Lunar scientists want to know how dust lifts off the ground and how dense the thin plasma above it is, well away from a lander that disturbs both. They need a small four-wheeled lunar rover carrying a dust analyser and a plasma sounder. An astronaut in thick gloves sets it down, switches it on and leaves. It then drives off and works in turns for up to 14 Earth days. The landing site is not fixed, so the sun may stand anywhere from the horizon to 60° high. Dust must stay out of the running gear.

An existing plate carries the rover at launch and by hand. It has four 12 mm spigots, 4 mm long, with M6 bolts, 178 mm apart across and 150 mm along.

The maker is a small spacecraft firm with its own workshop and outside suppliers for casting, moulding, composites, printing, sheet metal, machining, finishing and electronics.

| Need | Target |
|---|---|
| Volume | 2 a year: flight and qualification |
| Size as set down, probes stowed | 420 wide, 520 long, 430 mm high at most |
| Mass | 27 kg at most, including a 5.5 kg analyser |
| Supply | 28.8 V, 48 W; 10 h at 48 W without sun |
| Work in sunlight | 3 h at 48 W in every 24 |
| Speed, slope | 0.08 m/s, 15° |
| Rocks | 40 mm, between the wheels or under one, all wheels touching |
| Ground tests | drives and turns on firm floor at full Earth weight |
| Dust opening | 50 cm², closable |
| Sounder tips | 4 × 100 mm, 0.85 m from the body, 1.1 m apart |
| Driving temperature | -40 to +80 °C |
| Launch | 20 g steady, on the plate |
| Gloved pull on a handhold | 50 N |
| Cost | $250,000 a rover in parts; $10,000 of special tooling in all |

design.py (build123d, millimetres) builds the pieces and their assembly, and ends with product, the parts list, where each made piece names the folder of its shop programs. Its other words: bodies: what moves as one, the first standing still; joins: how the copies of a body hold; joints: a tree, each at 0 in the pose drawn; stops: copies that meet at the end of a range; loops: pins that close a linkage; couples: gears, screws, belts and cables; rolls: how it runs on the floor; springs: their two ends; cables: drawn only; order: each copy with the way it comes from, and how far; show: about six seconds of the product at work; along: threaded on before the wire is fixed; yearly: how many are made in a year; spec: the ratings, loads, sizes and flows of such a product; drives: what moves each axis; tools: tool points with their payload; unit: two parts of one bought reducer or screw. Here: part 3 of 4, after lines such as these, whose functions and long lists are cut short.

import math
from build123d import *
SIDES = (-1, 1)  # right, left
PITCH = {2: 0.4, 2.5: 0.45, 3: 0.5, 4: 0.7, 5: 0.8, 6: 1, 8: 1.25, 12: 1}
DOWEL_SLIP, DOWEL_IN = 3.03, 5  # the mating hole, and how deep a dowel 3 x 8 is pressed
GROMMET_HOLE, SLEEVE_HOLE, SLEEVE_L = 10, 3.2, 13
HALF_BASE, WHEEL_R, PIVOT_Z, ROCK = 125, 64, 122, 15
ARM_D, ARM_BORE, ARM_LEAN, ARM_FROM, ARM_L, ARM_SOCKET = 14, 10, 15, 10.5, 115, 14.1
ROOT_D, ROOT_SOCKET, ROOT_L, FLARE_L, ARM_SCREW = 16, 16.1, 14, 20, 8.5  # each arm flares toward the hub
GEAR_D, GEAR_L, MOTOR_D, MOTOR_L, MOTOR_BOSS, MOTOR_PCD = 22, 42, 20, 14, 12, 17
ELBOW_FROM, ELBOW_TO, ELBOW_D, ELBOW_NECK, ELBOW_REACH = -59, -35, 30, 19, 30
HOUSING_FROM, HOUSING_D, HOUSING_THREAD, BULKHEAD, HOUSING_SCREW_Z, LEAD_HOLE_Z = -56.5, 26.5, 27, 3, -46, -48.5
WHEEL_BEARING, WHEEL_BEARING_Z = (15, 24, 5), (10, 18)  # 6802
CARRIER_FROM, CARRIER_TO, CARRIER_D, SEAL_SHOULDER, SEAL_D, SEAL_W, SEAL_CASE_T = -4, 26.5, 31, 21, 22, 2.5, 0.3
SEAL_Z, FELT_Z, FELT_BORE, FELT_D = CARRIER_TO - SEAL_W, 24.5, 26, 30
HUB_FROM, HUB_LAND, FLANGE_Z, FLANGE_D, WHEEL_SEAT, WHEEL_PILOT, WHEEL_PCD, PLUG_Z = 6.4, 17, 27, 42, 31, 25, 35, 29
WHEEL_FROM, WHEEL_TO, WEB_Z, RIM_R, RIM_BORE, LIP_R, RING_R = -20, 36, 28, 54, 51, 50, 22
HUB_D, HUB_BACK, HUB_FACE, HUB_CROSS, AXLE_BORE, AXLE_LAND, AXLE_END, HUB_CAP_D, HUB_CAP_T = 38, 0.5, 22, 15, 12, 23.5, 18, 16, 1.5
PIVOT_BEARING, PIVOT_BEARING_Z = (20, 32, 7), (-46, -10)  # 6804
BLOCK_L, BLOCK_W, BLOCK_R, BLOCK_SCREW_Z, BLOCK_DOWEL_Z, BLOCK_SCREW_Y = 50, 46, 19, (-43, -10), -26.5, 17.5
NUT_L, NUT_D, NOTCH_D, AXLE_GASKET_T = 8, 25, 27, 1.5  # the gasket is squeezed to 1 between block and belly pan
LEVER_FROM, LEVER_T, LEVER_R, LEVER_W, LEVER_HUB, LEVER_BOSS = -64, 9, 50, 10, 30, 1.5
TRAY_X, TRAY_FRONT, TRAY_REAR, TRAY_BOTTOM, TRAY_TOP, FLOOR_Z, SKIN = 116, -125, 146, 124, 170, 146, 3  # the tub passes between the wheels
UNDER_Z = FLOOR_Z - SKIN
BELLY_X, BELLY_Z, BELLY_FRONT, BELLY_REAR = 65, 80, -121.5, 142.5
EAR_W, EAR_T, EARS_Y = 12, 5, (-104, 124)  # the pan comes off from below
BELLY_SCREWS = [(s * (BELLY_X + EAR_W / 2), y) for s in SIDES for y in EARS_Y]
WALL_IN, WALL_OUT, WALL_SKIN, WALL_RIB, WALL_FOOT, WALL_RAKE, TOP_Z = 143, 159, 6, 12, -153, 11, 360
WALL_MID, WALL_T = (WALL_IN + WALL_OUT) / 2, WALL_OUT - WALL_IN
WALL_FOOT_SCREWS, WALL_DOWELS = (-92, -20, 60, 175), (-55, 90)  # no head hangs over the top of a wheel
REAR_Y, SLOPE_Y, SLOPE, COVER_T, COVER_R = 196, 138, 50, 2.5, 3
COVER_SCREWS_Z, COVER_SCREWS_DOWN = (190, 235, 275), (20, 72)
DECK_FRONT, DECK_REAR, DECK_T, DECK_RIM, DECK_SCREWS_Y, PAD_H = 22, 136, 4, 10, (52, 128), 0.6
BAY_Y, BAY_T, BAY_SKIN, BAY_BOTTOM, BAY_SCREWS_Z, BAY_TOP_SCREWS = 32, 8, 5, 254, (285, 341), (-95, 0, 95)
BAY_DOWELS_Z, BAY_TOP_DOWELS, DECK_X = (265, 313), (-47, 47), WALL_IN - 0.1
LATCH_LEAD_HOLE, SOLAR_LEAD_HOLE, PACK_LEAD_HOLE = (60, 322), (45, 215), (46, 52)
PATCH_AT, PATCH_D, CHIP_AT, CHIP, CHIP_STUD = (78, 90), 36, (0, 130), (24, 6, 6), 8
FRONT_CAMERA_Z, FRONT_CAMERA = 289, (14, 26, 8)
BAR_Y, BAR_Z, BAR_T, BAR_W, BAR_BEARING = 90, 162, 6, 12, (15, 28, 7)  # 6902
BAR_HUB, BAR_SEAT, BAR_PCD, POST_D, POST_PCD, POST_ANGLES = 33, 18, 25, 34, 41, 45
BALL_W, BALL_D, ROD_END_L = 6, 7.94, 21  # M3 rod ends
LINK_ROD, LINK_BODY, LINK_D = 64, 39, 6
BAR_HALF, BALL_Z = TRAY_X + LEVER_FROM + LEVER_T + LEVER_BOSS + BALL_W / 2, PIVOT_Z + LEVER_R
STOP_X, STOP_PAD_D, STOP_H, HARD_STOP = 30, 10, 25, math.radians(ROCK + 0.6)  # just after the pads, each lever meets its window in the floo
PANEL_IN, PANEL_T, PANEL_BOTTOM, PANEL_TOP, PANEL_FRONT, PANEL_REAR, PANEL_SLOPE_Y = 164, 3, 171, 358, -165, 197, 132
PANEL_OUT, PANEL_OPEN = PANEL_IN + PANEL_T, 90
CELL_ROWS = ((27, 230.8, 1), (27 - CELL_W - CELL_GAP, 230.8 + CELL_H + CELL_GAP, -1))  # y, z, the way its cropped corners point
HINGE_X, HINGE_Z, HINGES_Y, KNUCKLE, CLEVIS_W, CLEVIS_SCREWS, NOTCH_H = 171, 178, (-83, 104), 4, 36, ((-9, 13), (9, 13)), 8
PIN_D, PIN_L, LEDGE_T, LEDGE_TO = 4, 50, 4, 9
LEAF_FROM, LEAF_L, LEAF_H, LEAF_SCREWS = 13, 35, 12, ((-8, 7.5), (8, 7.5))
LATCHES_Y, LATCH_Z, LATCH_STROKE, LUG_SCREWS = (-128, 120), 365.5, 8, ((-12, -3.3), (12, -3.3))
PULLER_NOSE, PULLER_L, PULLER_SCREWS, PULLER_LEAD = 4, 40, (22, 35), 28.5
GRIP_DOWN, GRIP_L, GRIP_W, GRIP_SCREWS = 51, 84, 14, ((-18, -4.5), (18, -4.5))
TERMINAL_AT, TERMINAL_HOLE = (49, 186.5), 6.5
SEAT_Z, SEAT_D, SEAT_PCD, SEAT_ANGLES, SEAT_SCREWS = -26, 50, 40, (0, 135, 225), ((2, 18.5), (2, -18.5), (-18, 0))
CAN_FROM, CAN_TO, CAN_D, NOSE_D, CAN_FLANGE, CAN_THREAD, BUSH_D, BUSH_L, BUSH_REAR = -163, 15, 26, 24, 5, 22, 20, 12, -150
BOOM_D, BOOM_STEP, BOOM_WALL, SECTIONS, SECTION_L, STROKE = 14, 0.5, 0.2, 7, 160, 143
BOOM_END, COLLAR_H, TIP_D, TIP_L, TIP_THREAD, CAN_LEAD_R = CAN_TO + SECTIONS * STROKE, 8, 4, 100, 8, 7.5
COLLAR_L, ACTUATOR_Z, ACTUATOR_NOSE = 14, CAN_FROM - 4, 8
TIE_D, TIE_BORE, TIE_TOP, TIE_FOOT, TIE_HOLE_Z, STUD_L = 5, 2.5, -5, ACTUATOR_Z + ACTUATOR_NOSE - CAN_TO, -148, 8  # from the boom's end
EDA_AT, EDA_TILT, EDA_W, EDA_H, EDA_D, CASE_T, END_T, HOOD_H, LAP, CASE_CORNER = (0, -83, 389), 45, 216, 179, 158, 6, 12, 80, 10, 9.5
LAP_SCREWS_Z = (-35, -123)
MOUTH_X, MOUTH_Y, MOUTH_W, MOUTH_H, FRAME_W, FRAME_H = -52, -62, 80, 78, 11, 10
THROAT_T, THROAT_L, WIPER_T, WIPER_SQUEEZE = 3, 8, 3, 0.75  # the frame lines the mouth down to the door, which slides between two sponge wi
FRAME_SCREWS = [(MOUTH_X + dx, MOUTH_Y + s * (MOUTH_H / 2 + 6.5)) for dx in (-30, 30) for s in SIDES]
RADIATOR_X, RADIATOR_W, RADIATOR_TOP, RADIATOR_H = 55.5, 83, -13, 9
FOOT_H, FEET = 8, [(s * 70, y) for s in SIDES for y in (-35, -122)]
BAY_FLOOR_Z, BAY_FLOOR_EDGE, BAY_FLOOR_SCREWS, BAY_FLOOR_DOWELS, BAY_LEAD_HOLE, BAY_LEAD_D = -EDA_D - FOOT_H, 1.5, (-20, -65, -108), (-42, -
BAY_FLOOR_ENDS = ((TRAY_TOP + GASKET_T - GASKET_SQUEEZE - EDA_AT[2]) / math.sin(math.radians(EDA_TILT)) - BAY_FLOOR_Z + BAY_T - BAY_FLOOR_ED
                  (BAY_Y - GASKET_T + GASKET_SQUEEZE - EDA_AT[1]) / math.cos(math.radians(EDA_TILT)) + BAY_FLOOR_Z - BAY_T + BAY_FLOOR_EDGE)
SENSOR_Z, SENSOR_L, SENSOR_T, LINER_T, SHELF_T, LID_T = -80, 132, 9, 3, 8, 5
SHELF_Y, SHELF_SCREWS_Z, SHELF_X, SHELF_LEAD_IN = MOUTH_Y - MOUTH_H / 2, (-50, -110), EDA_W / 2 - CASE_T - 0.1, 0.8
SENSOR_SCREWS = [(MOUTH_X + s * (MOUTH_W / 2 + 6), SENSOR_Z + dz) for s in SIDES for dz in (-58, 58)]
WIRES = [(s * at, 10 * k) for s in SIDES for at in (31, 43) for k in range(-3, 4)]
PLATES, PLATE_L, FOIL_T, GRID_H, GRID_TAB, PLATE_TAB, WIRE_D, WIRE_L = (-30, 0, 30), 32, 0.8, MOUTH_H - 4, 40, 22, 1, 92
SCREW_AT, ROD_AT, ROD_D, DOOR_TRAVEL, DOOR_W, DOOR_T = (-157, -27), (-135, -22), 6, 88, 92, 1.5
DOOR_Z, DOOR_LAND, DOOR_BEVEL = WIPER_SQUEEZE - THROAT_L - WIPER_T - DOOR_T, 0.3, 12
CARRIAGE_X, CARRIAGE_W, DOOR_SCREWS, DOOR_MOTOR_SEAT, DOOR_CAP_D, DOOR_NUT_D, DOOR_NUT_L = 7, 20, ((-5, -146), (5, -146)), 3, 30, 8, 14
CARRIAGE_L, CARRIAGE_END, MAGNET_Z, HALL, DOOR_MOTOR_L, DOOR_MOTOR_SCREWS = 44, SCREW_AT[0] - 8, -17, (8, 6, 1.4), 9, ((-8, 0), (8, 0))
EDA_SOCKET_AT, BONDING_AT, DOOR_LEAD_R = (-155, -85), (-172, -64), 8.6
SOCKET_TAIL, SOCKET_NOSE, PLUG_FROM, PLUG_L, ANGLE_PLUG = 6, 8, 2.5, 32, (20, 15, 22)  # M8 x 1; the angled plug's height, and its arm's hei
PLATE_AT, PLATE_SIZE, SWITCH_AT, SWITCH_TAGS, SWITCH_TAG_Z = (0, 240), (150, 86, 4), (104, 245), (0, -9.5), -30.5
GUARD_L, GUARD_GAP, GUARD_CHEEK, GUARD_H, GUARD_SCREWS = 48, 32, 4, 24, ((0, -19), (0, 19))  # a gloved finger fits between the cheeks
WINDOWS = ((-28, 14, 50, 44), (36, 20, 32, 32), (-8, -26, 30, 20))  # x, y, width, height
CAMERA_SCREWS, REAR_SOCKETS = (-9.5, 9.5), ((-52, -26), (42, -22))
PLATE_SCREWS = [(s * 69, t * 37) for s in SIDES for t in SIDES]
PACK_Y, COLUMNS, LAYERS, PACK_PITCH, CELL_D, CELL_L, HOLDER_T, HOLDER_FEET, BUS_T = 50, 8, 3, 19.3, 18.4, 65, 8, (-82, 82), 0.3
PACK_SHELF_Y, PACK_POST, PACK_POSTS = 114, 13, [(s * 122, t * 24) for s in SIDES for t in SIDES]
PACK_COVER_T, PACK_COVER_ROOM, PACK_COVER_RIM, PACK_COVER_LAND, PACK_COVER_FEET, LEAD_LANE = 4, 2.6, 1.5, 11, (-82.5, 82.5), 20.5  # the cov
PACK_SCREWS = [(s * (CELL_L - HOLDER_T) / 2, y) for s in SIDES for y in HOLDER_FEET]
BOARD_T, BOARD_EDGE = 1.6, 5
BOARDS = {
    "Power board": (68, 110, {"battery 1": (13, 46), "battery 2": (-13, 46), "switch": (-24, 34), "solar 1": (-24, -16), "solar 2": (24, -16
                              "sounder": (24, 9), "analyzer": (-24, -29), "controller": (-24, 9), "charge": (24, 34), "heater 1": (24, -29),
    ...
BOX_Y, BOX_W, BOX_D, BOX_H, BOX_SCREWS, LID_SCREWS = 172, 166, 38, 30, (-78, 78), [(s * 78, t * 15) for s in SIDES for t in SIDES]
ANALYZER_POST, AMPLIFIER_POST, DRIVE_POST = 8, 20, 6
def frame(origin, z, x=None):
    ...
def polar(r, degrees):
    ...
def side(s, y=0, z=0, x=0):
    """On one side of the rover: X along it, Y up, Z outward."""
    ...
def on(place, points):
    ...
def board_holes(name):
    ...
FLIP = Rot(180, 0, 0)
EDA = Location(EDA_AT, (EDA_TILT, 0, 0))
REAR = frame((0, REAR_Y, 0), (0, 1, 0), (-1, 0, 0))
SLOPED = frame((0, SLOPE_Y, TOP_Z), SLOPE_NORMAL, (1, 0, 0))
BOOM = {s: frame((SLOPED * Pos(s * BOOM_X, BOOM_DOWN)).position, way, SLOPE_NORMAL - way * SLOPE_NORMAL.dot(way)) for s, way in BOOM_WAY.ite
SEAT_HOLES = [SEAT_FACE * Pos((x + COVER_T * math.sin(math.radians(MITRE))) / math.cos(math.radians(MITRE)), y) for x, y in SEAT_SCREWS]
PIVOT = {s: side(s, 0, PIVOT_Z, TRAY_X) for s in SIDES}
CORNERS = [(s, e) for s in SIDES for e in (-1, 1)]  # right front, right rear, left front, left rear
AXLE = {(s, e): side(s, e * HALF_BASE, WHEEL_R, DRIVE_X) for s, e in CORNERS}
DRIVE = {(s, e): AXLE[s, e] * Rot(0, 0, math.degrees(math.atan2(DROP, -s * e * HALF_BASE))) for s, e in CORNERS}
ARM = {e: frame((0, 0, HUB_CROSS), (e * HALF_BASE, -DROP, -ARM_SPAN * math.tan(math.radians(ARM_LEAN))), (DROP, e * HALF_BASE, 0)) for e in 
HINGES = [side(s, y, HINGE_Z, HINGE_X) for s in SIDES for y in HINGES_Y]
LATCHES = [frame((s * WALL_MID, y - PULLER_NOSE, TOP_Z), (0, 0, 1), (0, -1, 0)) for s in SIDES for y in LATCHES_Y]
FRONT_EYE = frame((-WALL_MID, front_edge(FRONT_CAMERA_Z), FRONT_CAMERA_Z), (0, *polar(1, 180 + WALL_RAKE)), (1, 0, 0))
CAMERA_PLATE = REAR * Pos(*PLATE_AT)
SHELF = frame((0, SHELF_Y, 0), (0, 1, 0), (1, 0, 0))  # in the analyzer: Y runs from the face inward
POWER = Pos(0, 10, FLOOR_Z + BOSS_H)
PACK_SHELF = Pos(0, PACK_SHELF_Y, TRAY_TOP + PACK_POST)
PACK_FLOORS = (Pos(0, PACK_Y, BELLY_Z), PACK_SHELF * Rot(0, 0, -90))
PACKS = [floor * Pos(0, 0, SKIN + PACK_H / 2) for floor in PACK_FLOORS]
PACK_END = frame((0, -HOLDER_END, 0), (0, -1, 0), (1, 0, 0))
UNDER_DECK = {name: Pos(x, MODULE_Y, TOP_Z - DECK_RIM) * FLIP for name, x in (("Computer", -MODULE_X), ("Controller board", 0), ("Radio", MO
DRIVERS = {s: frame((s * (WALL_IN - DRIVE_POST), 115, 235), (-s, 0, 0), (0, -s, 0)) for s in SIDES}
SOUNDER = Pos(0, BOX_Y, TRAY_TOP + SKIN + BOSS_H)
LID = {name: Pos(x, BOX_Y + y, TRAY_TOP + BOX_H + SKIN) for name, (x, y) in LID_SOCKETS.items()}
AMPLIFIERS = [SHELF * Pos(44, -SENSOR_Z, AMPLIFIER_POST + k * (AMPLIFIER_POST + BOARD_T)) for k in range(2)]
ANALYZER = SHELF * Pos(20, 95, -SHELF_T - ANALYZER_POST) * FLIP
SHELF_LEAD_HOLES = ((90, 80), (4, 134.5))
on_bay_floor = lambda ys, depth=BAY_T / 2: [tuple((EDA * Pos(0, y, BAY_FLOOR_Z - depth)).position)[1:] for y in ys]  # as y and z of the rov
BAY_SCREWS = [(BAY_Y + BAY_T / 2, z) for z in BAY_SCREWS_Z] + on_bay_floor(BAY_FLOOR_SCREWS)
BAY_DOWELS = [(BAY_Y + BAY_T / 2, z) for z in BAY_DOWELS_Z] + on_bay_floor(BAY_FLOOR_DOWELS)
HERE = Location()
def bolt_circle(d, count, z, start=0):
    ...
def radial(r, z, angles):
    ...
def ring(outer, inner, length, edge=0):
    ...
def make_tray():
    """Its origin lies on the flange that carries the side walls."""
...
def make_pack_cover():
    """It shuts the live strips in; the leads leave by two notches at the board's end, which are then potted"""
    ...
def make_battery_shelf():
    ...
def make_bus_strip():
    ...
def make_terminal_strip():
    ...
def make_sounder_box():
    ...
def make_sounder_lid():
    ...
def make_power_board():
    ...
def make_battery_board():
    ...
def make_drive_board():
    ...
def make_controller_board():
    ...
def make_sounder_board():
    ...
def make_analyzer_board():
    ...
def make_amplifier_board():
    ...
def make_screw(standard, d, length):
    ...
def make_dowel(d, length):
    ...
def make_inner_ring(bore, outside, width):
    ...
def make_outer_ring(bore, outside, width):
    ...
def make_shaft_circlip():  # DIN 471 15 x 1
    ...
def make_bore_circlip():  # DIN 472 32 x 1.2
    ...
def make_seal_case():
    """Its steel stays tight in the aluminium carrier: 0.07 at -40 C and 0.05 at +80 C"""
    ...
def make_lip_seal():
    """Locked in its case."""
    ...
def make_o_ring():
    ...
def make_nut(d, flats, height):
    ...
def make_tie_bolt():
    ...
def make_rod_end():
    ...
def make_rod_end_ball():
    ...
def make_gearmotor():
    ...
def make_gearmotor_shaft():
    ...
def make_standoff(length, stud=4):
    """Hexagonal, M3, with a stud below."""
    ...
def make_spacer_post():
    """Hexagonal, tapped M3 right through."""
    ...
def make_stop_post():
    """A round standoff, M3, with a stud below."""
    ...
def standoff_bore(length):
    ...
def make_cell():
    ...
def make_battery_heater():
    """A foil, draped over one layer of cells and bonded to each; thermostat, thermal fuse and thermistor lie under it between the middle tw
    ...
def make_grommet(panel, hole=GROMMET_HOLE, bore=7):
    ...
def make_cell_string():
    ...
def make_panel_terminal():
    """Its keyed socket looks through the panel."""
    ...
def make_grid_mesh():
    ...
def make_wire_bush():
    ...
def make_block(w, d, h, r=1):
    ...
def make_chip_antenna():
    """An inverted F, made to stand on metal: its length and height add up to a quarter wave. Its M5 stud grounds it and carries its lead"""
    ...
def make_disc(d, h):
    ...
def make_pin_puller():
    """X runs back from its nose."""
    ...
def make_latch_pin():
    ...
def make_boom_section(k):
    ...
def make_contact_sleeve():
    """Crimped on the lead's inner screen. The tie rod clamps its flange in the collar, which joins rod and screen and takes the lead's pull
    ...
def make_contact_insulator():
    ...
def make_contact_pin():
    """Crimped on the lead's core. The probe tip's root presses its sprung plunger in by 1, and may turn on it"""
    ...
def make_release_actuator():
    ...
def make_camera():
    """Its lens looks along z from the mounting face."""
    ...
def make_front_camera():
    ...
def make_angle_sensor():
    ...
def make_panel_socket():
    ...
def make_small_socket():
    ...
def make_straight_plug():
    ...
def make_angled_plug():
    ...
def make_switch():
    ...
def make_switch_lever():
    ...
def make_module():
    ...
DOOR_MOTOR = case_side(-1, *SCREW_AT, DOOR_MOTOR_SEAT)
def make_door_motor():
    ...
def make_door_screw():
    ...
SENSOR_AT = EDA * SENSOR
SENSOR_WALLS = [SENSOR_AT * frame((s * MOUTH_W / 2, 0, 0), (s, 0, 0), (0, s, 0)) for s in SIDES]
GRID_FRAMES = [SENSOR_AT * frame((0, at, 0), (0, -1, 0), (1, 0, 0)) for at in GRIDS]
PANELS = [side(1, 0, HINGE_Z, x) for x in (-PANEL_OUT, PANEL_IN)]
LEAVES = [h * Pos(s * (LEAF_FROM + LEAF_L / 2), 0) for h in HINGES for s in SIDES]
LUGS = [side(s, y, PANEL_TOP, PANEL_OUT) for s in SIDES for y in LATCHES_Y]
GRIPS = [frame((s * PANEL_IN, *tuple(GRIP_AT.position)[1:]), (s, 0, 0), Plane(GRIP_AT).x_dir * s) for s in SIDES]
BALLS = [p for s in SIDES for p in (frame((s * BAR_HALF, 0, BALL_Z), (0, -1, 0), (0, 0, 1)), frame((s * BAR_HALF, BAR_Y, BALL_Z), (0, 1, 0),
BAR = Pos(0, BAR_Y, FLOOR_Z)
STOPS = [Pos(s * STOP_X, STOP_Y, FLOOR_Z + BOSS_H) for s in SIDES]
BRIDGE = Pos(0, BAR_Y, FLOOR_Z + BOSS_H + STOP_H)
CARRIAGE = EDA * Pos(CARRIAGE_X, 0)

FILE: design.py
BAY_SEAMS = on_bay_floor((BAY_FLOOR_ENDS[0] + BAY_FLOOR_EDGE / 2, BAY_FLOOR_ENDS[1] - BAY_FLOOR_EDGE / 2), BAY_T - BAY_FLOOR_EDGE / 2)
EDA_SOCKET = EDA * case_side(-1, *EDA_SOCKET_AT)
CAMERAS = on(CAMERA_PLATE, [w[:2] for w in WINDOWS])
SWITCH = REAR * Pos(*SWITCH_AT)
PACK_COVERS = [frame((s * CELL_L / 2, 0, 0), (s, 0, 0), (0, 1, 0)) for s in SIDES]
CONTACT = ("Contact sleeve", "Contact insulator", "Contact pin")
drives = lambda *local: [d * p for d in DRIVE.values() for p in local]
axles = lambda *local: [a * p for a in AXLE.values() for p in local]
pivots = lambda *local: [v * p for v in PIVOT.values() for p in local]
booms = lambda *local: [b * p for b in BOOM.values() for p in local]
packs = lambda *local: [pack * p for pack in PACKS for p in local]
along_z = lambda *stations: [Pos(0, 0, z) for z in stations]
board_screws = lambda place, name: on(place * Pos(0, 0, BOARD_T), board_holes(name))

AT = {
    "Tray": [Pos(0, 0, TRAY_TOP)], "Belly pan": [Pos(0, 0, BELLY_Z)], "Deck": [Pos(0, 0, TOP_Z)], "Rear cover": [COVER], "Camera plate": [CAMERA_PLATE],
    "Right wall": [side(-1, 0, TRAY_TOP, WALL_IN)], "Left wall": [side(1, 0, TRAY_TOP, WALL_IN)],
    "Bay wall": [frame((0, BAY_Y, BAY_BOTTOM), (0, -1, 0), (1, 0, 0))], "Bay floor": [EDA * Pos(0, 0, BAY_FLOOR_Z)],

    "Bay gasket": [Pos(0, BAY_SEAMS[0][0], TRAY_TOP), frame((0, BAY_Y, BAY_SEAMS[1][1]), (0, -1, 0), (1, 0, 0))],
    "Wall dowel": [Pos(-WALL_MID, y, TRAY_TOP + DOWEL_IN) * FLIP for y in WALL_DOWELS],
    "Bay dowel": [side(s, y, z, WALL_IN - DOWEL_IN) for y, z in BAY_DOWELS for s in SIDES],
    "Deck dowel": [Pos(x, BAY_Y + BAY_T / 2, TOP_Z - DECK_T - DOWEL_IN - 0.5) for x in BAY_TOP_DOWELS],
    "Rocker hub": pivots(HERE), "Hub cap": pivots(Pos(0, 0, HUB_FACE - HUB_CAP_T)), "Pivot block": pivots(HERE), "Axle gasket": pivots(Pos(0, 0, -BLOCK_L)),
    "Rocker arm": [PIVOT[s] * ARM[s * e] * Pos(0, 0, ARM_FROM) for s, e in CORNERS],
    "Pivot inner ring": pivots(*along_z(*PIVOT_BEARING_Z)), "Pivot outer ring": pivots(*along_z(*PIVOT_BEARING_Z)),
    "Pivot spacer": pivots(Pos(0, 0, PIVOT_BEARING_Z[0] + PIVOT_BEARING[2])), "Bore circlip": pivots(Pos(0, 0, PIVOT_BEARING_Z[0] - 1.2)), "Pivot seal": pivots(Pos(0, 0, -1.5)),
    "Preload nut": pivots(Pos(0, 0, PIVOT_BEARING_Z[0] - NUT_L)), "Rocker lever": pivots(Pos(0, 0, LEVER_FROM)),
    "Block dowel": pivots(*[frame((t * BLOCK_SCREW_Y, UNDER_Z - PIVOT_Z - 5, BLOCK_DOWEL_Z), (0, 1, 0)) for t in SIDES]),
    "Rod end": BALLS, "Rod end ball": BALLS,
    "Link rod": [frame((s * BAR_HALF, BAR_Y / 2, BALL_Z), (0, 1, 0)) for s in SIDES], "Link nut": [p * Pos(0, 0, -ROD_END_L) * FLIP for p in BALLS],
    "Differential bar": [Pos(0, BAR_Y, BAR_Z)], "Bar post": [BAR], "Bar shaft": [BAR], "Bar circlip": [BAR * FLIP], "Bar magnet": [Pos(0, BAR_Y, BAR_Z + BAR_T + 2)],
    "Bar inner ring": on(BAR, [(0, 0, 0), (0, 0, BAR_BEARING[2])]), "Bar outer ring": on(BAR, [(0, 0, 0), (0, 0, BAR_BEARING[2])]),
    "Stop post": STOPS, "Stop pad": STOPS, "Sensor bridge": [BRIDGE], "Angle sensor": [BRIDGE],
    "Drive elbow": drives(HERE), "Drive housing": drives(HERE), "Bearing carrier": drives(HERE), "Gearmotor": drives(HERE), "Gearmotor shaft": axles(HERE),
    "Wheel inner ring": axles(*along_z(*WHEEL_BEARING_Z)), "Wheel outer ring": axles(*along_z(*WHEEL_BEARING_Z)),
    "Wheel spacer": axles(Pos(0, 0, WHEEL_BEARING_Z[0] + WHEEL_BEARING[2])), "Wheel shim": axles(Pos(0, 0, WHEEL_BEARING_Z[0] - 1)), "Shaft circlip": axles(Pos(0, 0, WHEEL_BEARING_Z[0] - 2)),
    "Seal case": axles(Pos(0, 0, SEAL_Z)), "Lip seal": axles(Pos(0, 0, SEAL_Z)), "Felt ring": axles(Pos(0, 0, FELT_Z)), "Wheel hub": axles(HERE), "Wheel": axles(HERE),
    "Side panel": PANELS, "Hinge clevis": HINGES, "Hinge leaf": LEAVES, "Latch lug": LUGS, "Panel grip": GRIPS, "Pin puller": LATCHES,
    "Hinge pin": [h * frame((-PIN_L / 2, 0, 0), (1, 0, 0)) for h in HINGES], "Hinge spring": [h * frame((0, 0, 0), (-1, 0, 0), (0, 0, 1)) for h in HINGES],
    "Latch pin": [p * frame((0, 0, LATCH_Z - TOP_Z), (-1, 0, 0)) for p in LATCHES],
    "Cell string": [side(s * face, y, z, face * x) * Rot(0, 0, 90 - 90 * s * face * way) for s in SIDES for face, x in ((1, PANEL_OUT), (-1, PANEL_IN)) for y, z, way in CELL_ROWS],
    "Panel terminal": [side(s, *TERMINAL_AT, PANEL_OUT) for s in SIDES],
    "Boom seat": booms(HERE), "Boom canister": booms(HERE), "Canister cap": booms(Pos(0, 0, CAN_FROM)), "Release actuator": booms(Pos(0, 0, ACTUATOR_Z)),
    "Boom insulator": booms(*along_z(BUSH_REAR, CAN_TO - BUSH_L)), "Tip collar": booms(Pos(0, 0, BOOM_END)), "Probe tip": booms(Pos(0, 0, BOOM_END + COLLAR_H)),
    "Tie rod": booms(Pos(0, 0, BOOM_END)), "Tie bolt": booms(Pos(0, 0, BOOM_END + TIE_FOOT)), **dict.fromkeys(CONTACT, booms(Pos(0, 0, BOOM_END + TIE_TOP))),
    **{f"Boom section {k}": booms(Pos(0, 0, CAN_TO - SECTION_L + k * STROKE)) for k in range(SECTIONS + 1)},
    "Analyzer hood": [EDA], "Analyzer tub": [EDA], "Aperture frame": [EDA], "Radiator plate": [EDA * Pos(RADIATOR_X, (RADIATOR_TOP - HOOD_H) / 2, RADIATOR_H)],
    "Analyzer foot": on(EDA * Pos(0, 0, BAY_FLOOR_Z), FEET), "Sensor shelf": [EDA * SHELF], "Sensor lid": [SENSOR_AT * Pos(0, 0, MOUTH_H / 2)],
    "Sensor wall": SENSOR_WALLS, "Electrode insulator": SENSOR_WALLS,
    "Grid": GRID_FRAMES, "Grid mesh": [p * Pos(0, 0, FOIL_T / 2) for p in GRID_FRAMES], "Deflection plate": [SENSOR_AT * Pos(0, 0, at) for at in PLATES],
    "Wire electrode": [SENSOR_AT * frame((0, *at), (1, 0, 0)) for at in WIRES], "Wire bush": [p for wall in SENSOR_WALLS for p in on(wall, WIRES)],
    "Door wiper": [EDA * Pos(MOUTH_X, MOUTH_Y, z) for z in (-THROAT_L - WIPER_T, SENSOR_Z + SENSOR_L / 2)], "Door magnet": [CARRIAGE * frame((0, CARRIAGE_END, MAGNET_Z), (0, 1, 0))],
    "Hall switch": [CARRIAGE * frame((x, END_T - EDA_H, MAGNET_Z), (0, 1, 0), (1, 0, 0)) for x in (0, -DOOR_TRAVEL)],
    "Analyzer door": [CARRIAGE * Pos(0, 0, DOOR_Z)], "Door carriage": [CARRIAGE], "Door rod": [EDA * frame((0, *ROD_AT), (1, 0, 0))],
    "Door motor": [EDA * DOOR_MOTOR], "Door screw": [EDA * DOOR_MOTOR], "Door nut": [CARRIAGE * frame((-CARRIAGE_W / 2, *SCREW_AT), (1, 0, 0))],
    "Motor cap": [EDA * case_side(-1, *SCREW_AT)], "Panel socket": on(CAMERA_PLATE * Pos(0, 0, PLATE_SIZE[2]), REAR_SOCKETS),
    "Instrument socket": [EDA_SOCKET, LID["bus"], LID["tone"]], "Analyzer plug": [EDA_SOCKET], "Sounder plug": [LID["bus"], LID["tone"]],
    "Probe socket": [LID["probe 1"], LID["probe 2"]], "Probe plug": [LID["probe 1"], LID["probe 2"]],
    "Cell holder": packs(*[side(s, x=CELL_L / 2) for s in SIDES]), "Battery shelf": [PACK_SHELF], "Battery standoff": on(PACK_SHELF * Pos(0, 0, -PACK_POST), PACK_POSTS),
    "Cell": packs(*[side(-(-1) ** k, column_y(k), (j - 1) * PACK_PITCH, -CELL_L / 2) for k in range(COLUMNS) for j in range(LAYERS)]),
    "Bus strip": packs(*[side(-(-1) ** k, column_y(k + 0.5), x=CELL_L / 2) for k in range(COLUMNS - 1)]),
    "Terminal strip": packs(*[side(1, column_y(k), x=CELL_L / 2) for k in (0, COLUMNS - 1)]),
    "Battery heater": packs(*[side(1, 0, (j - 1) * PACK_PITCH) for j in range(LAYERS)]), "Pack cover": packs(*PACK_COVERS),
    "Tray grommet": [Pos(*PACK_LEAD_HOLE, UNDER_Z)], "Wall grommet": [side(s, y, z, WALL_IN) for s in SIDES for y, z in (LATCH_LEAD_HOLE, SOLAR_LEAD_HOLE)],
    "Long grommet": [*pivots(Pos(0, 0, LEVER_FROM)), *on(EDA * SHELF * Pos(0, 0, -SHELF_T), SHELF_LEAD_HOLES)],
    "Bay grommet": [EDA * Pos(*BAY_LEAD_HOLE, BAY_FLOOR_Z - BAY_T)], "Arm bush": [PIVOT[s] * ARM[s * e] * Pos(0, 0, ARM_FROM + ARM_L - 6) for s, e in CORNERS],
    "Lead sleeve": [p * Pos(0, 0, -SLEEVE_L) for p in (*[latch * Pos(PULLER_LEAD, 0) for latch in LATCHES], *booms(Pos(-CAN_LEAD_R, 0, CAN_FROM + 6.5)), FRONT_EYE)],
    "Battery board": packs(PACK_END),
    "Power board": [POWER], "Drive board": list(DRIVERS.values()), "Sounder board": [SOUNDER], "Analyzer board": [EDA * ANALYZER], "Amplifier board": [EDA * p for p in AMPLIFIERS],
    **{name: [place] for name, place in UNDER_DECK.items()},
    "Drive standoff": [p for d in DRIVERS.values() for p in on(d * Pos(0, 0, -DRIVE_POST), board_holes("Drive board"))],
    "Analyzer standoff": on(EDA * ANALYZER * Pos(0, 0, -ANALYZER_POST), board_holes("Analyzer board")),
    "Amplifier standoff": [p for a in AMPLIFIERS for p in on(EDA * a * Pos(0, 0, -AMPLIFIER_POST), board_holes("Amplifier board"))],
    "Sounder box": [Pos(0, BOX_Y, TRAY_TOP)], "Sounder lid": [Pos(0, BOX_Y, TRAY_TOP + BOX_H)],
    "Camera": CAMERAS, "Front camera": [FRONT_EYE], "Switch": [SWITCH], "Switch guard": [SWITCH], "Switch nut": [SWITCH * Pos(0, 0, SKIN)], "Switch lever": [SWITCH * Pos(0, 0, 5.5) * Rot(-12, 0, 0)],
    **{name: [place * Pos(0, 0, PLATE_SIZE[2] - 1.5)] for name, place in zip(("Large window", "Square window", "Small window"), CAMERAS)},
    "Patch antenna": [Pos(*PATCH_AT, TOP_Z - 1)], "Chip antenna": [Pos(*CHIP_AT, TOP_Z)], "Antenna nut": [Pos(*CHIP_AT, TOP_Z - DECK_T) * FLIP],
}

# Screws: standard, thread, length, places. These and all fine threads go in with a vacuum-grade thread locker.
SCREWS = {
    "Belly screw": ("ISO4762", 3, 8, [p * FLIP for p in on(Pos(0, 0, UNDER_Z - EAR_T), BELLY_SCREWS)]),
    "Block screw": ("ISO4762", 4, 10, pivots(*[frame((t * BLOCK_SCREW_Y, FLOOR_Z - PIVOT_Z, z), (0, 1, 0)) for t in SIDES for z in BLOCK_SCREW_Z])),
    "Wall screw": ("ISO7380", 4, 8, [Pos(s * WALL_MID, y, TRAY_TOP - SKIN) * FLIP for s in SIDES for y in WALL_FOOT_SCREWS]),
    "Bay screw": ("ISO4762", 4, 14, [side(s, y, z, WALL_IN + WALL_SKIN) for s in SIDES for y, z in BAY_SCREWS]),
    "Deck side screw": ("ISO4762", 3, 20, [side(s, y, TOP_Z - DECK_RIM / 2, WALL_OUT - 3.5) for s in SIDES for y in DECK_SCREWS_Y]),
    "Deck screw": ("ISO10642", 3, 10, [Pos(x, BAY_Y + BAY_T / 2, TOP_Z) for x in BAY_TOP_SCREWS]),
    "Cover screw": ("ISO7380", 3, 8, on(REAR, [(s * WALL_MID, z) for s in SIDES for z in COVER_SCREWS_Z]) + on(SLOPED, [(s * WALL_MID, at) for s in SIDES for at in COVER_SCREWS_DOWN])),
    "Plate screw": ("ISO7380", 3, 6, [p * FLIP for p in on(CAMERA_PLATE * Pos(0, 0, -COVER_T), PLATE_SCREWS)]),
    "Guard screw": ("ISO7380", 3, 6, [p * FLIP for p in on(SWITCH * Pos(0, 0, -COVER_T), GUARD_SCREWS)]),
    "Camera screw": ("ISO4762", 2, 6, [c * Pos(at, 0, -4) * FLIP for c in CAMERAS for at in CAMERA_SCREWS]),
    "Front camera screw": ("ISO4762", 2, 8, on(FRONT_EYE * Pos(0, 0, FRONT_CAMERA[2] - 4), [(0, at) for at in CAMERA_SCREWS])),
    "Lever screw": ("ISO4762", 4, 10, pivots(*radial(LEVER_HUB / 2, LEVER_FROM + LEVER_T / 2, (0, 180)))),
    "Ball screw": ("ISO4762", 3, 12, [p for s in SIDES for p in (side(s, 0, BALL_Z, BAR_HALF + BALL_W / 2), Pos(s * BAR_HALF, BAR_Y, BALL_Z + BALL_W / 2))]),
    "Post screw": ("ISO4762", 3, 6, [BAR * p for p in bolt_circle(POST_PCD, 4, SKIN, POST_ANGLES)]),
    "Bar screw": ("ISO10642", 3, 8, [Pos(0, BAR_Y) * p for p in bolt_circle(BAR_PCD, 4, BAR_Z + BAR_T + SKIN, POST_ANGLES)]),
    "Bridge screw": ("ISO7380", 3, 8, [p * Pos(0, 0, STOP_H + 2) for p in STOPS]),
    "Angle sensor screw": ("ISO4762", 2, 6, on(BRIDGE * Pos(0, 0, 2), [(at, 0) for at in CAMERA_SCREWS])),
    "Motor screw": ("ISO4762", 2.5, 6, drives(*bolt_circle(MOTOR_PCD, 3, BULKHEAD))),
    "Elbow screw": ("ISO4762", 2, 4, drives(*radial(ELBOW_D / 2, HOUSING_SCREW_Z, (90, 180, 270)))),
    "Arm screw": ("ISO4762", 3, 5, [arm * p for arm in AT["Rocker arm"] for p in radial(ELBOW_NECK / 2, ARM_L - ARM_SCREW, (0, 180))]),
    "Hub plug": ("ISO4026", 8, 6, axles(Pos(0, 0, PLUG_Z))),
    "Wheel screw": ("ISO10642", 3, 8, axles(*bolt_circle(WHEEL_PCD, 6, WHEEL_TO))),
    "Clevis screw": ("ISO10642", 3, 10, [p for h in HINGES for p in on(h * Pos(0, 0, WALL_OUT + SKIN - HINGE_X), CLEVIS_SCREWS)]),
    "Leaf screw": ("ISO4762", 2.5, 6, [p for leaf in LEAVES for p in on(leaf * Pos(0, 0, -1), LEAF_SCREWS)]),
    "Lug screw": ("ISO4762", 2, 6, [p for lug in LUGS for p in on(lug * Pos(0, 0, 3), LUG_SCREWS)]),
    "Grip screw": ("ISO4762", 2.5, 6, [p for grip in GRIPS for p in on(grip * Pos(0, 0, PANEL_T), GRIP_SCREWS)]),
    "Puller screw": ("ISO4762", 3, 10, [p * Pos(at, 0, 5) for p in LATCHES for at in PULLER_SCREWS]),
    "Seat screw": ("ISO7380", 3, 8, booms(*[p * Pos(0, 0, COVER_T) for p in SEAT_HOLES])),
    "Canister screw": ("ISO4762", 3, 10, booms(*[Pos(*polar(SEAT_PCD / 2, a), SEAT_Z - CAN_FLANGE) * FLIP for a in SEAT_ANGLES])),
    "Foot screw": ("ISO4762", 5, 22, [p * Pos(0, 0, -BAY_T) * FLIP for p in AT["Analyzer foot"]]),
    "Lap screw": ("ISO7380", 3, 6, [EDA * case_side(s, LAP / 2 - HOOD_H, z) for s in SIDES for z in LAP_SCREWS_Z]),
    "Shelf screw": ("ISO7380", 3, 12, [EDA * case_side(s, SHELF_Y - SHELF_T / 2, z) for s in SIDES for z in SHELF_SCREWS_Z]),
    "Frame screw": ("ISO4762", 3, 12, on(EDA * Pos(0, 0, FRAME_H - 3.3), FRAME_SCREWS)),
    "Sensor wall screw": ("ISO4762", 3, 14, [EDA * SHELF * Pos(x, -z, -SHELF_T) * FLIP for x, z in SENSOR_SCREWS]),
    "Sensor lid screw": ("ISO4762", 3, 10, [EDA * SHELF * Pos(x, -z, MOUTH_H + LID_T) for x, z in SENSOR_SCREWS]),
    "Door fixing screw": ("ISO7380", 3, 8, on(CARRIAGE * Pos(0, 0, DOOR_Z + DOOR_T), DOOR_SCREWS)),
    "Door motor screw": ("ISO4762", 2, 10, on(EDA * DOOR_MOTOR * Pos(0, 0, DOOR_MOTOR_L - 2), DOOR_MOTOR_SCREWS)),
    "Bonding screw": ("ISO7380", 3, 6, [EDA * case_side(-1, *BONDING_AT)]),
    "Holder screw": ("ISO10642", 3, 10, [p * FLIP for floor in PACK_FLOORS for p in on(floor, PACK_SCREWS)]),
    "Pack cover screw": ("ISO10642", 3, 10, packs(*[cover * Pos(x, 0, PACK_COVER_T) for cover in PACK_COVERS for x in PACK_COVER_FEET])),
    "Battery standoff screw": ("ISO10642", 3, 8, [p * FLIP for p in on(Pos(0, PACK_SHELF_Y, TRAY_TOP - SKIN), PACK_POSTS)]),
    "Battery shelf screw": ("ISO4762", 3, 8, on(PACK_SHELF * Pos(0, 0, SKIN), PACK_POSTS)),
    "Box screw": ("ISO7380", 3, 8, [Pos(x, BOX_Y, TRAY_TOP - SKIN) * FLIP for x in BOX_SCREWS]),
    "Box lid screw": ("ISO7380", 3, 8, on(Pos(0, BOX_Y, TRAY_TOP + BOX_H + SKIN), LID_SCREWS)),
    "Battery board screw": ("ISO4762", 3, 8, packs(*board_screws(PACK_END, "Battery board"))),
    "Power board screw": ("ISO4762", 3, 6, board_screws(POWER, "Power board")),
    "Drive board screw": ("ISO4762", 3, 6, [p for d in DRIVERS.values() for p in board_screws(d, "Drive board")]),
    "Deck board screw": ("ISO4762", 3, 6, [p for name, place in UNDER_DECK.items() for p in board_screws(place, name)]),
    "Sounder board screw": ("ISO4762", 3, 6, board_screws(SOUNDER, "Sounder board")),
    "Analyzer board screw": ("ISO4762", 3, 6, board_screws(EDA * ANALYZER, "Analyzer board")),
    "Amplifier board screw": ("ISO4762", 3, 6, board_screws(EDA * AMPLIFIERS[1], "Amplifier board")),
}
AT |= {name: screw[3] for name, screw in SCREWS.items()}


def placed(name, piece=None):
    piece = piece or make_screw(*SCREWS[name][:3])
    return [place * piece for place in AT[name]]


if __name__ == "__main__":
    assembly = Compound(children=[
        *placed("Tray", make_tray()),  # Tray
        *placed("Belly pan", make_belly_pan()),  # Belly pan
        *placed("Deck", make_deck()),  # Deck
        *placed("Rear cover", make_rear_cover()),  # Rear cover
        *placed("Camera plate", make_camera_plate()),  # Camera plate
        *placed("Right wall", make_right_wall()),  # Right wall
        *placed("Left wall", make_left_wall()),  # Left wall
        *placed("Bay wall", make_bay_wall()),  # Bay wall
        *placed("Bay floor", make_bay_floor()),  # Bay floor
        *placed("Bay gasket", make_bay_gasket()),  # Bay gasket
        *placed("Wall dowel", make_dowel(3, 8)),  # Wall dowel
        *placed("Bay dowel", make_dowel(3, 8)),  # Bay dowel
        *placed("Deck dowel", make_dowel(3, 8)),  # Deck dowel
        *placed("Rocker hub", make_rocker_hub()),  # Rocker hub
        *placed("Hub cap", make_hub_cap()),  # Hub cap
        *placed("Pivot block", make_pivot_block()),  # Pivot block
        *placed("Axle gasket", make_axle_gasket()),  # Axle gasket
        *placed("Rocker arm", make_rocker_arm()),  # Rocker arm
        *placed("Pivot inner ring", make_inner_ring(*PIVOT_BEARING)),  # Pivot inner ring
        *placed("Pivot outer ring", make_outer_ring(*PIVOT_BEARING)),  # Pivot outer ring
        *placed("Pivot spacer", make_pivot_spacer()),  # Pivot spacer
        *placed("Bore circlip", make_bore_circlip()),  # Bore circlip
        *placed("Pivot seal", make_o_ring()),  # Pivot seal
        *placed("Preload nut", make_preload_nut()),  # Preload nut
        *placed("Rocker lever", make_rocker_lever()),  # Rocker lever
        *placed("Block dowel", make_dowel(3, 8)),  # Block dowel
        *placed("Rod end", make_rod_end()),  # Rod end
        *placed("Rod end ball", make_rod_end_ball()),  # Rod end ball
        *placed("Link rod", make_link_rod()),  # Link rod
        *placed("Link nut", make_nut(3, 5.5, 1.5)),  # Link nut
        *placed("Differential bar", make_differential_bar()),  # Differential bar
        *placed("Bar post", make_bar_post()),  # Bar post
        *placed("Bar shaft", make_bar_shaft()),  # Bar shaft
        *placed("Bar circlip", make_shaft_circlip()),  # Bar circlip
        *placed("Bar magnet", make_disc(6, 2)),  # Bar magnet
        *placed("Bar inner ring", make_inner_ring(*BAR_BEARING)),  # Bar inner ring
        *placed("Bar outer ring", make_outer_ring(*BAR_BEARING)),  # Bar outer ring
        *placed("Stop post", make_stop_post()),  # Stop post
        *placed("Stop pad", ring(STOP_PAD_D, 6, 16)),  # Stop pad
        *placed("Sensor bridge", make_sensor_bridge()),  # Sensor bridge
        *placed("Angle sensor", make_angle_sensor()),  # Angle sensor
        *placed("Drive elbow", make_drive_elbow()),  # Drive elbow
        *placed("Drive housing", make_drive_housing()),  # Drive housing
        *placed("Bearing carrier", make_bearing_carrier()),  # Bearing carrier
        *placed("Gearmotor", make_gearmotor()),  # Gearmotor
        *placed("Gearmotor shaft", make_gearmotor_shaft()),  # Gearmotor shaft
        *placed("Wheel inner ring", make_inner_ring(*WHEEL_BEARING)),  # Wheel inner ring
        *placed("Wheel outer ring", make_outer_ring(*WHEEL_BEARING)),  # Wheel outer ring
        *placed("Wheel spacer", make_wheel_spacer()),  # Wheel spacer
        *placed("Wheel shim", make_wheel_shim()),  # Wheel shim
        *placed("Shaft circlip", make_shaft_circlip()),  # Shaft circlip
        *placed("Seal case", make_seal_case()),  # Seal case
        *placed("Lip seal", make_lip_seal()),  # Lip seal
        *placed("Felt ring", make_felt_ring()),  # Felt ring
        *placed("Wheel hub", make_wheel_hub()),  # Wheel hub
        *placed("Wheel", make_wheel()),  # Wheel
        *placed("Side panel", make_side_panel()),  # Side panel
        *placed("Hinge clevis", make_hinge_clevis()),  # Hinge clevis
        *placed("Hinge leaf", make_hinge_leaf()),  # Hinge leaf
        *placed("Latch lug", make_latch_lug()),  # Latch lug
        *placed("Panel grip", make_panel_grip()),  # Panel grip
        *placed("Pin puller", make_pin_puller()),  # Pin puller
        *placed("Hinge pin", make_dowel(PIN_D, PIN_L)),  # Hinge pin
        *placed("Hinge spring", make_hinge_spring()),  # Hinge spring
        *placed("Latch pin", make_latch_pin()),  # Latch pin
        *placed("Cell string", make_cell_string()),  # Cell string
        *placed("Panel terminal", make_panel_terminal()),  # Panel terminal
        *placed("Boom seat", make_boom_seat()),  # Boom seat
        *placed("Boom canister", make_boom_canister()),  # Boom canister
        *placed("Canister cap", make_canister_cap()),  # Canister cap
        *placed("Release actuator", make_release_actuator()),  # Release actuator
        *placed("Boom insulator", make_boom_insulator()),  # Boom insulator
        *placed("Tip collar", make_tip_collar()),  # Tip collar
        *placed("Probe tip", make_probe_tip()),  # Probe tip
        *placed("Tie rod", make_tie_rod()),  # Tie rod
        *placed("Tie bolt", make_tie_bolt()),  # Tie bolt
        *placed("Contact sleeve", make_contact_sleeve()),  # Contact sleeve
        *placed("Contact insulator", make_contact_insulator()),  # Contact insulator

        *placed("Contact pin", make_contact_pin()),  # Contact pin
        *placed("Boom section 0", make_boom_section(0)),  # Boom section 0
        *placed("Boom section 1", make_boom_section(1)),  # Boom section 1
        *placed("Boom section 2", make_boom_section(2)),  # Boom section 2
        *placed("Boom section 3", make_boom_section(3)),  # Boom section 3
        *placed("Boom section 4", make_boom_section(4)),  # Boom section 4
        *placed("Boom section 5", make_boom_section(5)),  # Boom section 5
        *placed("Boom section 6", make_boom_section(6)),  # Boom section 6
        *placed("Boom section 7", make_boom_section(7)),  # Boom section 7
        *placed("Analyzer hood", make_analyzer_hood()),  # Analyzer hood
        *placed("Analyzer tub", make_analyzer_tub()),  # Analyzer tub
        *placed("Aperture frame", make_aperture_frame()),  # Aperture frame
        *placed("Radiator plate", make_radiator_plate()),  # Radiator plate
        *placed("Analyzer foot", make_analyzer_foot()),  # Analyzer foot
        *placed("Sensor shelf", make_sensor_shelf()),  # Sensor shelf
        *placed("Sensor lid", make_sensor_lid()),  # Sensor lid
        *placed("Sensor wall", make_sensor_wall()),  # Sensor wall
        *placed("Electrode insulator", make_electrode_insulator()),  # Electrode insulator
        *placed("Grid", make_grid()),  # Grid
        *placed("Grid mesh", make_grid_mesh()),  # Grid mesh
        *placed("Deflection plate", make_deflection_plate()),  # Deflection plate
        *placed("Wire electrode", make_wire_electrode()),  # Wire electrode
        *placed("Wire bush", make_wire_bush()),  # Wire bush
        *placed("Door wiper", make_door_wiper()),  # Door wiper
        *placed("Door magnet", make_disc(6, 2)),  # Door magnet
        *placed("Hall switch", make_block(*HALL, 0.5)),  # Hall switch
        *placed("Analyzer door", make_analyzer_door()),  # Analyzer door
        *placed("Door carriage", make_door_carriage()),  # Door carriage
        *placed("Door rod", make_door_rod()),  # Door rod
        *placed("Door motor", make_door_motor()),  # Door motor
        *placed("Door screw", make_door_screw()),  # Door screw
        *placed("Door nut", ring(DOOR_NUT_D, 4.1, DOOR_NUT_L, 0.3)),  # Door nut
        *placed("Motor cap", make_motor_cap()),  # Motor cap
        *placed("Panel socket", make_panel_socket()),  # Panel socket
        *placed("Instrument socket", make_small_socket()),  # Instrument socket
        *placed("Probe socket", make_small_socket()),  # Probe socket
        *placed("Analyzer plug", make_angled_plug()),  # Analyzer plug
        *placed("Sounder plug", make_straight_plug()),  # Sounder plug
        *placed("Probe plug", make_straight_plug()),  # Probe plug
        *placed("Cell holder", make_cell_holder()),  # Cell holder
        *placed("Pack cover", make_pack_cover()),  # Pack cover
        *placed("Battery shelf", make_battery_shelf()),  # Battery shelf
        *placed("Battery standoff", make_spacer_post()),  # Battery standoff
        *placed("Cell", make_cell()),  # Cell
        *placed("Bus strip", make_bus_strip()),  # Bus strip
        *placed("Terminal strip", make_terminal_strip()),  # Terminal strip
        *placed("Battery heater", make_battery_heater()),  # Battery heater
        *placed("Tray grommet", make_grommet(SKIN)),  # Tray grommet
        *placed("Wall grommet", make_grommet(WALL_SKIN)),  # Wall grommet
        *placed("Long grommet", make_grommet(BAY_T)),  # Long grommet
        *placed("Bay grommet", make_grommet(BAY_T, BAY_LEAD_D, 4.2)),  # Bay grommet
        *placed("Arm bush", ring(ARM_BORE - 0.06, 6, 6, 0.5)),  # Arm bush
        *placed("Lead sleeve", ring(SLEEVE_HOLE - 0.06, 2.4, SLEEVE_L)),  # Lead sleeve
        *placed("Battery board", make_battery_board()),  # Battery board
        *placed("Power board", make_power_board()),  # Power board
        *placed("Drive board", make_drive_board()),  # Drive board
        *placed("Sounder board", make_sounder_board()),  # Sounder board
        *placed("Analyzer board", make_analyzer_board()),  # Analyzer board
        *placed("Amplifier board", make_amplifier_board()),  # Amplifier board
        *placed("Computer", make_module()),  # Computer
        *placed("Controller board", make_controller_board()),  # Controller board
        *placed("Radio", make_module()),  # Radio
        *placed("Drive standoff", make_standoff(DRIVE_POST)),  # Drive standoff
        *placed("Analyzer standoff", make_standoff(ANALYZER_POST)),  # Analyzer standoff
        *placed("Amplifier standoff", make_standoff(AMPLIFIER_POST, 6)),  # Amplifier standoff
        *placed("Sounder box", make_sounder_box()),  # Sounder box
        *placed("Sounder lid", make_sounder_lid()),  # Sounder lid
        *placed("Camera", make_camera()),  # Camera
        *placed("Front camera", make_front_camera()),  # Front camera
        *placed("Switch", make_switch()),  # Switch
        *placed("Switch guard", make_switch_guard()),  # Switch guard
        *placed("Switch nut", make_nut(12, 14, 2.5)),  # Switch nut
        *placed("Switch lever", make_switch_lever()),  # Switch lever
        *placed("Large window", make_block(*WINDOWS[0][2:], 1.5, 3)),  # Large window
        *placed("Square window", make_block(*WINDOWS[1][2:], 1.5, 3)),  # Square window
        *placed("Small window", make_block(*WINDOWS[2][2:], 1.5, 3)),  # Small window
        *placed("Patch antenna", make_disc(PATCH_D, 1.4)),  # Patch antenna
        *placed("Chip antenna", make_chip_antenna()),  # Chip antenna
        *placed("Antenna nut", make_nut(5, 8, 2.5)),  # Antenna nut
        *placed("Belly screw"),  # Belly screw
        *placed("Block screw"),  # Block screw
        *placed("Wall screw"),  # Wall screw
        *placed("Bay screw"),  # Bay screw
        *placed("Deck side screw"),  # Deck side screw
        *placed("Deck screw"),  # Deck screw
        *placed("Cover screw"),  # Cover screw
        *placed("Plate screw"),  # Plate screw
        *placed("Guard screw"),  # Guard screw
        *placed("Camera screw"),  # Camera screw
        *placed("Front camera screw"),  # Front camera screw
        *placed("Lever screw"),  # Lever screw
        *placed("Ball screw"),  # Ball screw
        *placed("Post screw"),  # Post screw
        *placed("Bar screw"),  # Bar screw
        *placed("Bridge screw"),  # Bridge screw
        *placed("Angle sensor screw"),  # Angle sensor screw
        *placed("Motor screw"),  # Motor screw
        *placed("Elbow screw"),  # Elbow screw
        *placed("Arm screw"),  # Arm screw
        *placed("Hub plug"),  # Hub plug
        *placed("Wheel screw"),  # Wheel screw
        *placed("Clevis screw"),  # Clevis screw
        *placed("Leaf screw"),  # Leaf screw
        *placed("Lug screw"),  # Lug screw
        *placed("Grip screw"),  # Grip screw
        *placed("Puller screw"),  # Puller screw
        *placed("Seat screw"),  # Seat screw
        *placed("Canister screw"),  # Canister screw
        *placed("Foot screw"),  # Foot screw
        *placed("Lap screw"),  # Lap screw
        *placed("Shelf screw"),  # Shelf screw
        *placed("Frame screw"),  # Frame screw
        *placed("Sensor wall screw"),  # Sensor wall screw
        *placed("Sensor lid screw"),  # Sensor lid screw
        *placed("Door fixing screw"),  # Door fixing screw
        *placed("Door motor screw"),  # Door motor screw
        *placed("Bonding screw"),  # Bonding screw
        *placed("Holder screw"),  # Holder screw
        *placed("Pack cover screw"),  # Pack cover screw
        *placed("Battery standoff screw"),  # Battery standoff screw
        *placed("Battery shelf screw"),  # Battery shelf screw
        *placed("Box screw"),  # Box screw
        *placed("Box lid screw"),  # Box lid screw
        *placed("Battery board screw"),  # Battery board screw
        *placed("Power board screw"),  # Power board screw
        *placed("Drive board screw"),  # Drive board screw
        *placed("Deck board screw"),  # Deck board screw
        *placed("Sounder board screw"),  # Sounder board screw
        *placed("Analyzer board screw"),  # Analyzer board screw
        *placed("Amplifier board screw"),  # Amplifier board screw
    ])


# Pieces
GREY, PALE, DARK, WHITE, GOLD = "#8e8d88 aluminium", "#f0ead8 aluminium", "#4a4a48 aluminium", "#f6f5f0 aluminium", "#8f7f22 aluminium"  # anodised
LIGHT, BARE = "#a3a49f aluminium", "aluminium"
AL, SHEET, TITANIUM, STAINLESS = "aluminium 6061-T6", "aluminium 5052-H32", "titanium grade 2", "stainless steel 304"


def thread(male, d, z0, z1, pitch=None, at=(0, 0)):
    return {"male": male, "d": d, "pitch": pitch or PITCH[d], "from": [*at, z0], "to": [*at, z1]}


def made(material, finish, *names, **more):
    return {name: {"folder": name.lower().replace(" ", "_"), "material": material, "finish": finish, **more} for name in names}


def bought(sold_as, material, finish, grams, *names, **more):
    return {name: {"bought": sold_as, "material": material, "finish": finish, "grams": grams, **more} for name in names}


def standoff(name, length, stud=4, kind="hexagon"):
    return bought(f"{kind} standoff M3 x {length}, male-female, stainless", STAINLESS, "stainless steel", round(0.3 + length * 0.17, 1), name,
                  threads=[thread(True, 3, 0, -stud), thread(False, 3, length, length - standoff_bore(length))])


GEARMOTOR = "brushless planetary gear motor 22 mm, 24 V 5 W, 406:1, 15 rpm, 1.5 N m, 3.8 N m peak, Hall encoder, vacuum grease"
PULLER = "pin puller actuator, shape memory, 28 V 0.5 A, 45 N, stroke 8"
BOOM_UNIT = "telescopic spring-driven boom element, beryllium copper, 160 to 1160 mm, self-locking when out"
DOOR_UNIT = "can-stack stepper 20 mm, 12 V 0.15 A, with 16:1 planetary gearbox 12 mm, thrust bearing for 100 N, lead screw Tr4 x 1 and nut"
SEAL_UNIT = f"spring-energised PTFE rotary seal {HUB_LAND} x {SEAL_D} x {SEAL_W} in a stainless case, -100 to 200 C"
CONTACT_UNIT = "coaxial spring contact with flange, gold-plated, pointed plunger, stroke 1.5, 1 N, crimped on a 1.2 mm lead"
SWITCH_UNIT = "toggle switch M12, on-off, SPST, 20 A 50 V DC, sealed"
ROD_END = "female rod end M3, stainless, PTFE-lined, right-hand, bore 3, 2.4 kN"
SOCKET_THREADS, PLUG_THREADS = [thread(True, 8, 0, -SOCKET_TAIL, 1), thread(True, 8, PLUG_FROM, SOCKET_NOSE, 1)], [thread(False, 8, PLUG_FROM, SOCKET_NOSE + 0.5, 1)]
PIECES = {
    **made(AL, GREY, "Tray", "Right wall", "Left wall", "Bay floor"), **made(AL, "#9a9994 aluminium", "Deck"), **made(AL, "#5c5c5a aluminium", "Belly pan", "Bay wall", "Pivot block"),
    **made(SHEET, GREY, "Rear cover"), **made(AL, "#c9ad72 aluminium", "Camera plate"),
    **made(TITANIUM, "#f0ead8 titanium", "Rocker hub", threads=[thread(True, 20, PIVOT_BEARING_Z[0] - NUT_L - 1, PIVOT_BEARING_Z[0] + 1, 1)]),
    **made(TITANIUM, "#f0ead8 titanium", "Rocker arm"), **made(AL, PALE, "Hub cap", "Drive elbow"), **made(AL, GREY, "Switch guard"),
    **made("stainless steel 303", "stainless steel", "Link rod", threads=[thread(True, 3, s * (LINK_BODY / 2 + 1.5), s * LINK_ROD / 2) for s in SIDES]),
    **made(AL, BARE, "Pivot spacer", "Rocker lever", "Differential bar", "Bar post", "Wheel spacer", "Sounder box", "Sensor shelf"), **made(AL, "nickel", "Sensor wall"),
    **made(AL, BARE, "Preload nut", threads=[thread(False, 20, 0, NUT_L, 1)]),
    **made("stainless steel 303", "stainless steel", "Bar shaft", "Wheel shim", "Door rod"), **made(SHEET, BARE, "Sensor bridge", "Sounder lid", "Sensor lid", "Analyzer door", "Battery shelf"),
    **made(AL, "#6a6a68 aluminium", "Drive housing", threads=[thread(True, HOUSING_THREAD, CARRIER_FROM, BULKHEAD, 1)]),
    **made(AL, "#6a6a68 aluminium", "Bearing carrier", threads=[thread(False, HOUSING_THREAD, CARRIER_FROM, 3.5, 1)]),
    **made("felt", "grey felt", "Felt ring", "Bay gasket"), **made(TITANIUM, "#2c2c2c titanium", "Wheel hub"), **made(AL, "#a9a8a4 aluminium", "Wheel"),
    **made("foam", "#55565a rubber", "Door wiper", "Axle gasket"),  # soft silicone sponge with a PTFE skin on its free face, 35 kPa at most when squeezed by a quarter
    **made(SHEET, "#b3b0a9 aluminium", "Side panel"), **made(AL, WHITE, "Hinge clevis", "Latch lug", "Panel grip"), **made(AL, DARK, "Hinge leaf"),
    **made("stainless spring steel 301", "blackened steel", "Hinge spring"),
    **made(AL, BARE, "Boom seat"), **made(AL, DARK, "Boom canister", threads=[thread(False, CAN_THREAD, CAN_FROM, CAN_FROM + 7, 1)]),
    **made(AL, DARK, "Canister cap", threads=[thread(True, CAN_THREAD, 2, 6.5, 1)]),
    **made("phenolic laminate", "#8a6a42 plastic", "Boom insulator", "Electrode insulator"),
    **made("phenolic laminate", "#a08a68 plastic", "Tip collar", threads=[thread(False, TIP_D, COLLAR_H, COLLAR_H - TIP_THREAD - 1.5), thread(False, TIE_D, -COLLAR_L, TIE_TOP)]),
    **made(TITANIUM, "titanium", "Tie rod", threads=[thread(True, TIE_D, TIE_TOP, -COLLAR_L - 1), thread(False, 3, TIE_FOOT, TIE_FOOT + STUD_L + 1)]),
    **made(TITANIUM, "#c8c8c8 titanium", "Probe tip", threads=[thread(True, TIP_D, -TIP_THREAD, 0)]),
    **made(AL, GOLD, "Analyzer hood"), **made(AL, LIGHT, "Analyzer tub"), **made(AL, "#b0b0ad aluminium", "Aperture frame"), **made(SHEET, "#b0afab aluminium", "Radiator plate"),
    **made(TITANIUM, "titanium", "Analyzer foot"), **made(STAINLESS, "#4a4a48 nickel", "Grid"), **made("brass C260", "brass", "Wire electrode"), **made(SHEET, BARE, "Deflection plate"),
    **made("phenolic laminate", "#8a6a42 plastic", "Cell holder", "Pack cover", "Door carriage"), **made(AL, "#2fa3c4 aluminium", "Motor cap"),
    **made("steel DC01", "nickel", "Bus strip", "Terminal strip"), **made("FR4", "green", *BOARDS),
    **{name: {"bought": f"{standard} M{d}x{length}"} for name, (standard, d, length, _) in SCREWS.items()},
    # The bearings are ordered in stainless 440C with C4 play and PFPE grease: their aluminium seats take 0.01 of that play at -40 C, the coldest at which the rover drives
    **{f"{where} {part} ring": {"bought": f"BEARING {number}"} for where, number in (("Pivot", 6804), ("Wheel", 6802), ("Bar", 6902)) for part in ("inner", "outer")},
    "Pivot seal": {"bought": "ORING 23x2", "material": "silicone"}, "Hinge pin": {"bought": f"ISO2338 {PIN_D}x{PIN_L}"},
    **{f"{where} dowel": {"bought": "ISO2338 3x8"} for where in ("Block", "Wall", "Bay", "Deck")}, "Door magnet": {"bought": "MAGNET 6x2"},
    "Link nut": {"bought": "ISO4035 M3", "material": STAINLESS, "finish": "stainless steel"}, "Bar magnet": {"bought": "MAGNET 6x2"},  # magnetised across its diameter
    **bought("lithium-ion cell 18650, 3.6 V 3.4 Ah, sleeved nickel-plated can, with top insulating ring, PTC and current interrupt", "steel", "#3f7d5a plastic", 47, "Cell"),
    **bought("shaft circlip DIN 471 15 x 1, groove 14.3 x 1.1", "spring steel", "blackened spring steel", 0.7, "Shaft circlip", "Bar circlip", flexible=True),
    **bought("bore circlip DIN 472 32 x 1.2, groove 33.7 x 1.3", "spring steel", "blackened spring steel", 2.3, "Bore circlip", flexible=True),
    **bought(ROD_END, "stainless steel", "stainless steel", 4.5, "Rod end", threads=[thread(False, 3, -ROD_END_L, 10 - ROD_END_L)]), **bought(ROD_END, "stainless steel", "stainless steel", 1.5, "Rod end ball"),
    **standoff("Stop post", STOP_H, 6, "round"), **standoff("Drive standoff", DRIVE_POST), **standoff("Analyzer standoff", ANALYZER_POST), **standoff("Amplifier standoff", AMPLIFIER_POST, 6),
    **bought(f"hexagon standoff M3 x {PACK_POST}, female-female, stainless", STAINLESS, "stainless steel", 2.4, "Battery standoff", threads=[thread(False, 3, 0, PACK_POST)]),
    **bought("polyimide foil heater 48 x 162 x 0.25, 28 V 2.7 W, with thermostat, thermal fuse and thermistor", "polyimide", "#b8741a plastic", 5, "Battery heater"),
    **bought("rubber grommet for a 10 mm hole, 10 x 7, 3 mm panel", "silicone", "black rubber", 0.4, "Tray grommet"),
    **bought("rubber grommet for a 10 mm hole, 10 x 7, 8 mm panel", "silicone", "black rubber", 0.6, "Long grommet"),
    **bought("rubber grommet for a 10 mm hole, 10 x 7, 6 mm panel", "silicone", "black rubber", 0.5, "Wall grommet"),
    **bought("split rubber grommet for a 16 mm hole, 16 x 4, 8 mm panel", "silicone", "black rubber", 2.5, "Bay grommet"),
    **bought("split silicone cable bush 10 x 6 x 6", "silicone", "black rubber", 0.5, "Arm bush"), **bought("silicone cable sleeve, a bush 3.2 x 2.4 x 13", "silicone", "black rubber", 0.1, "Lead sleeve"),
    **bought("silicone buffer sleeve 6 x 10 x 16", "silicone", "red rubber", 1, "Stop pad"),
    **bought("magnetic angle sensor module 5 V, 14 bit", "PBT-GF30", "black plastic", 4, "Angle sensor", threads=[thread(False, 2, 0, -4, at=(x, 0)) for x in CAMERA_SCREWS]),
    **bought(GEARMOTOR, "stainless steel", "steel", 120, "Gearmotor", threads=[thread(False, 2.5, 0, -4, at=polar(MOTOR_PCD / 2, a)) for a in (0, 120, 240)]),
    **bought(GEARMOTOR, "steel C45", "steel", 5, "Gearmotor shaft"),
    **bought(SEAL_UNIT, "stainless steel", "stainless steel", 0.6, "Seal case"), **bought(SEAL_UNIT, "PTFE", "white plastic", 0.4, "Lip seal"),
    **bought(CONTACT_UNIT, "brass", "gold", 0.4, "Contact sleeve"), **bought(CONTACT_UNIT, "PTFE", "white plastic", 0.03, "Contact insulator"), **bought(CONTACT_UNIT, "brass", "gold", 0.04, "Contact pin"),
    **bought(PULLER, "titanium", "#555553 titanium", 16, "Pin puller"), **bought(PULLER, "stainless steel", "steel", 1, "Latch pin"),
    **bought("string of 7 triple-junction solar cells 40 x 80 with cover glass, on polyimide film for bonding with silicone, 16.8 V 0.5 A", "glass", "#bcc6ee plastic", 26, "Cell string"),
    **bought("solar array terminal with a keyed socket, 2 poles, and a blocking diode for each string", "PBT-GF30", "#8d8c88 plastic", 1.5, "Panel terminal"),
    **{f"Boom section {k}": bought(BOOM_UNIT, "copper", "#a8702e copper", round(11.5 - 0.4 * k, 1), "")[""] for k in range(SECTIONS + 1)},
    **bought("bolt-breaking release actuator, 28 V 15 W, M8", "titanium", "steel", 12, "Release actuator", threads=[thread(True, 8, 0, ACTUATOR_NOSE)]),
    **bought(f"notched titanium tie bolt M3, {STUD_L} to its notch", "titanium", "steel", 0.3, "Tie bolt", threads=[thread(True, 3, 0, STUD_L)]),
    **bought(DOOR_UNIT, "steel", "steel", 24, "Door motor"), **bought("Hall switch 8 x 6, 3.3 V, with lead", "PBT-GF30", "black plastic", 0.3, "Hall switch"),
    **bought("electroformed nickel mesh, 20 lines an inch, 96 % open, with a solid border", "nickel", "#4a4a48 nickel", 0.2, "Grid mesh"),
    **bought("PTFE press-in bush for a 3.2 hole and a 1 mm wire", "PTFE", "white plastic", 0.1, "Wire bush"),
    **bought(DOOR_UNIT, "stainless steel", "steel", 11, "Door screw"), **bought(DOOR_UNIT, "phosphor bronze", "bronze", 4, "Door nut"),
    **bought("keyed circular panel socket M12 x 1, 8 poles, 4 A", "aluminium", "#4a4a48 aluminium", 9, "Panel socket", threads=[thread(True, 12, 0, -10)]),
    **bought("keyed circular panel socket M8 x 1, 4 poles, 3 A", "brass", "nickel", 4, "Instrument socket", threads=SOCKET_THREADS),
    **bought("triaxial panel socket M8 x 1", "brass", "nickel", 4, "Probe socket", threads=SOCKET_THREADS),
    **bought("angled keyed plug M8 x 1, 4 poles", "PBT-GF30", "black plastic", 6, "Analyzer plug", threads=PLUG_THREADS),
    **bought("straight keyed plug M8 x 1, 4 poles", "PBT-GF30", "black plastic", 5, "Sounder plug", threads=PLUG_THREADS),
    **bought("straight triaxial plug M8 x 1", "brass", "nickel", 7, "Probe plug", threads=PLUG_THREADS),
    **bought("flight computer module with inertial unit, 5 V 6 W", "aluminium", "#30343a aluminium", 110, "Computer"),
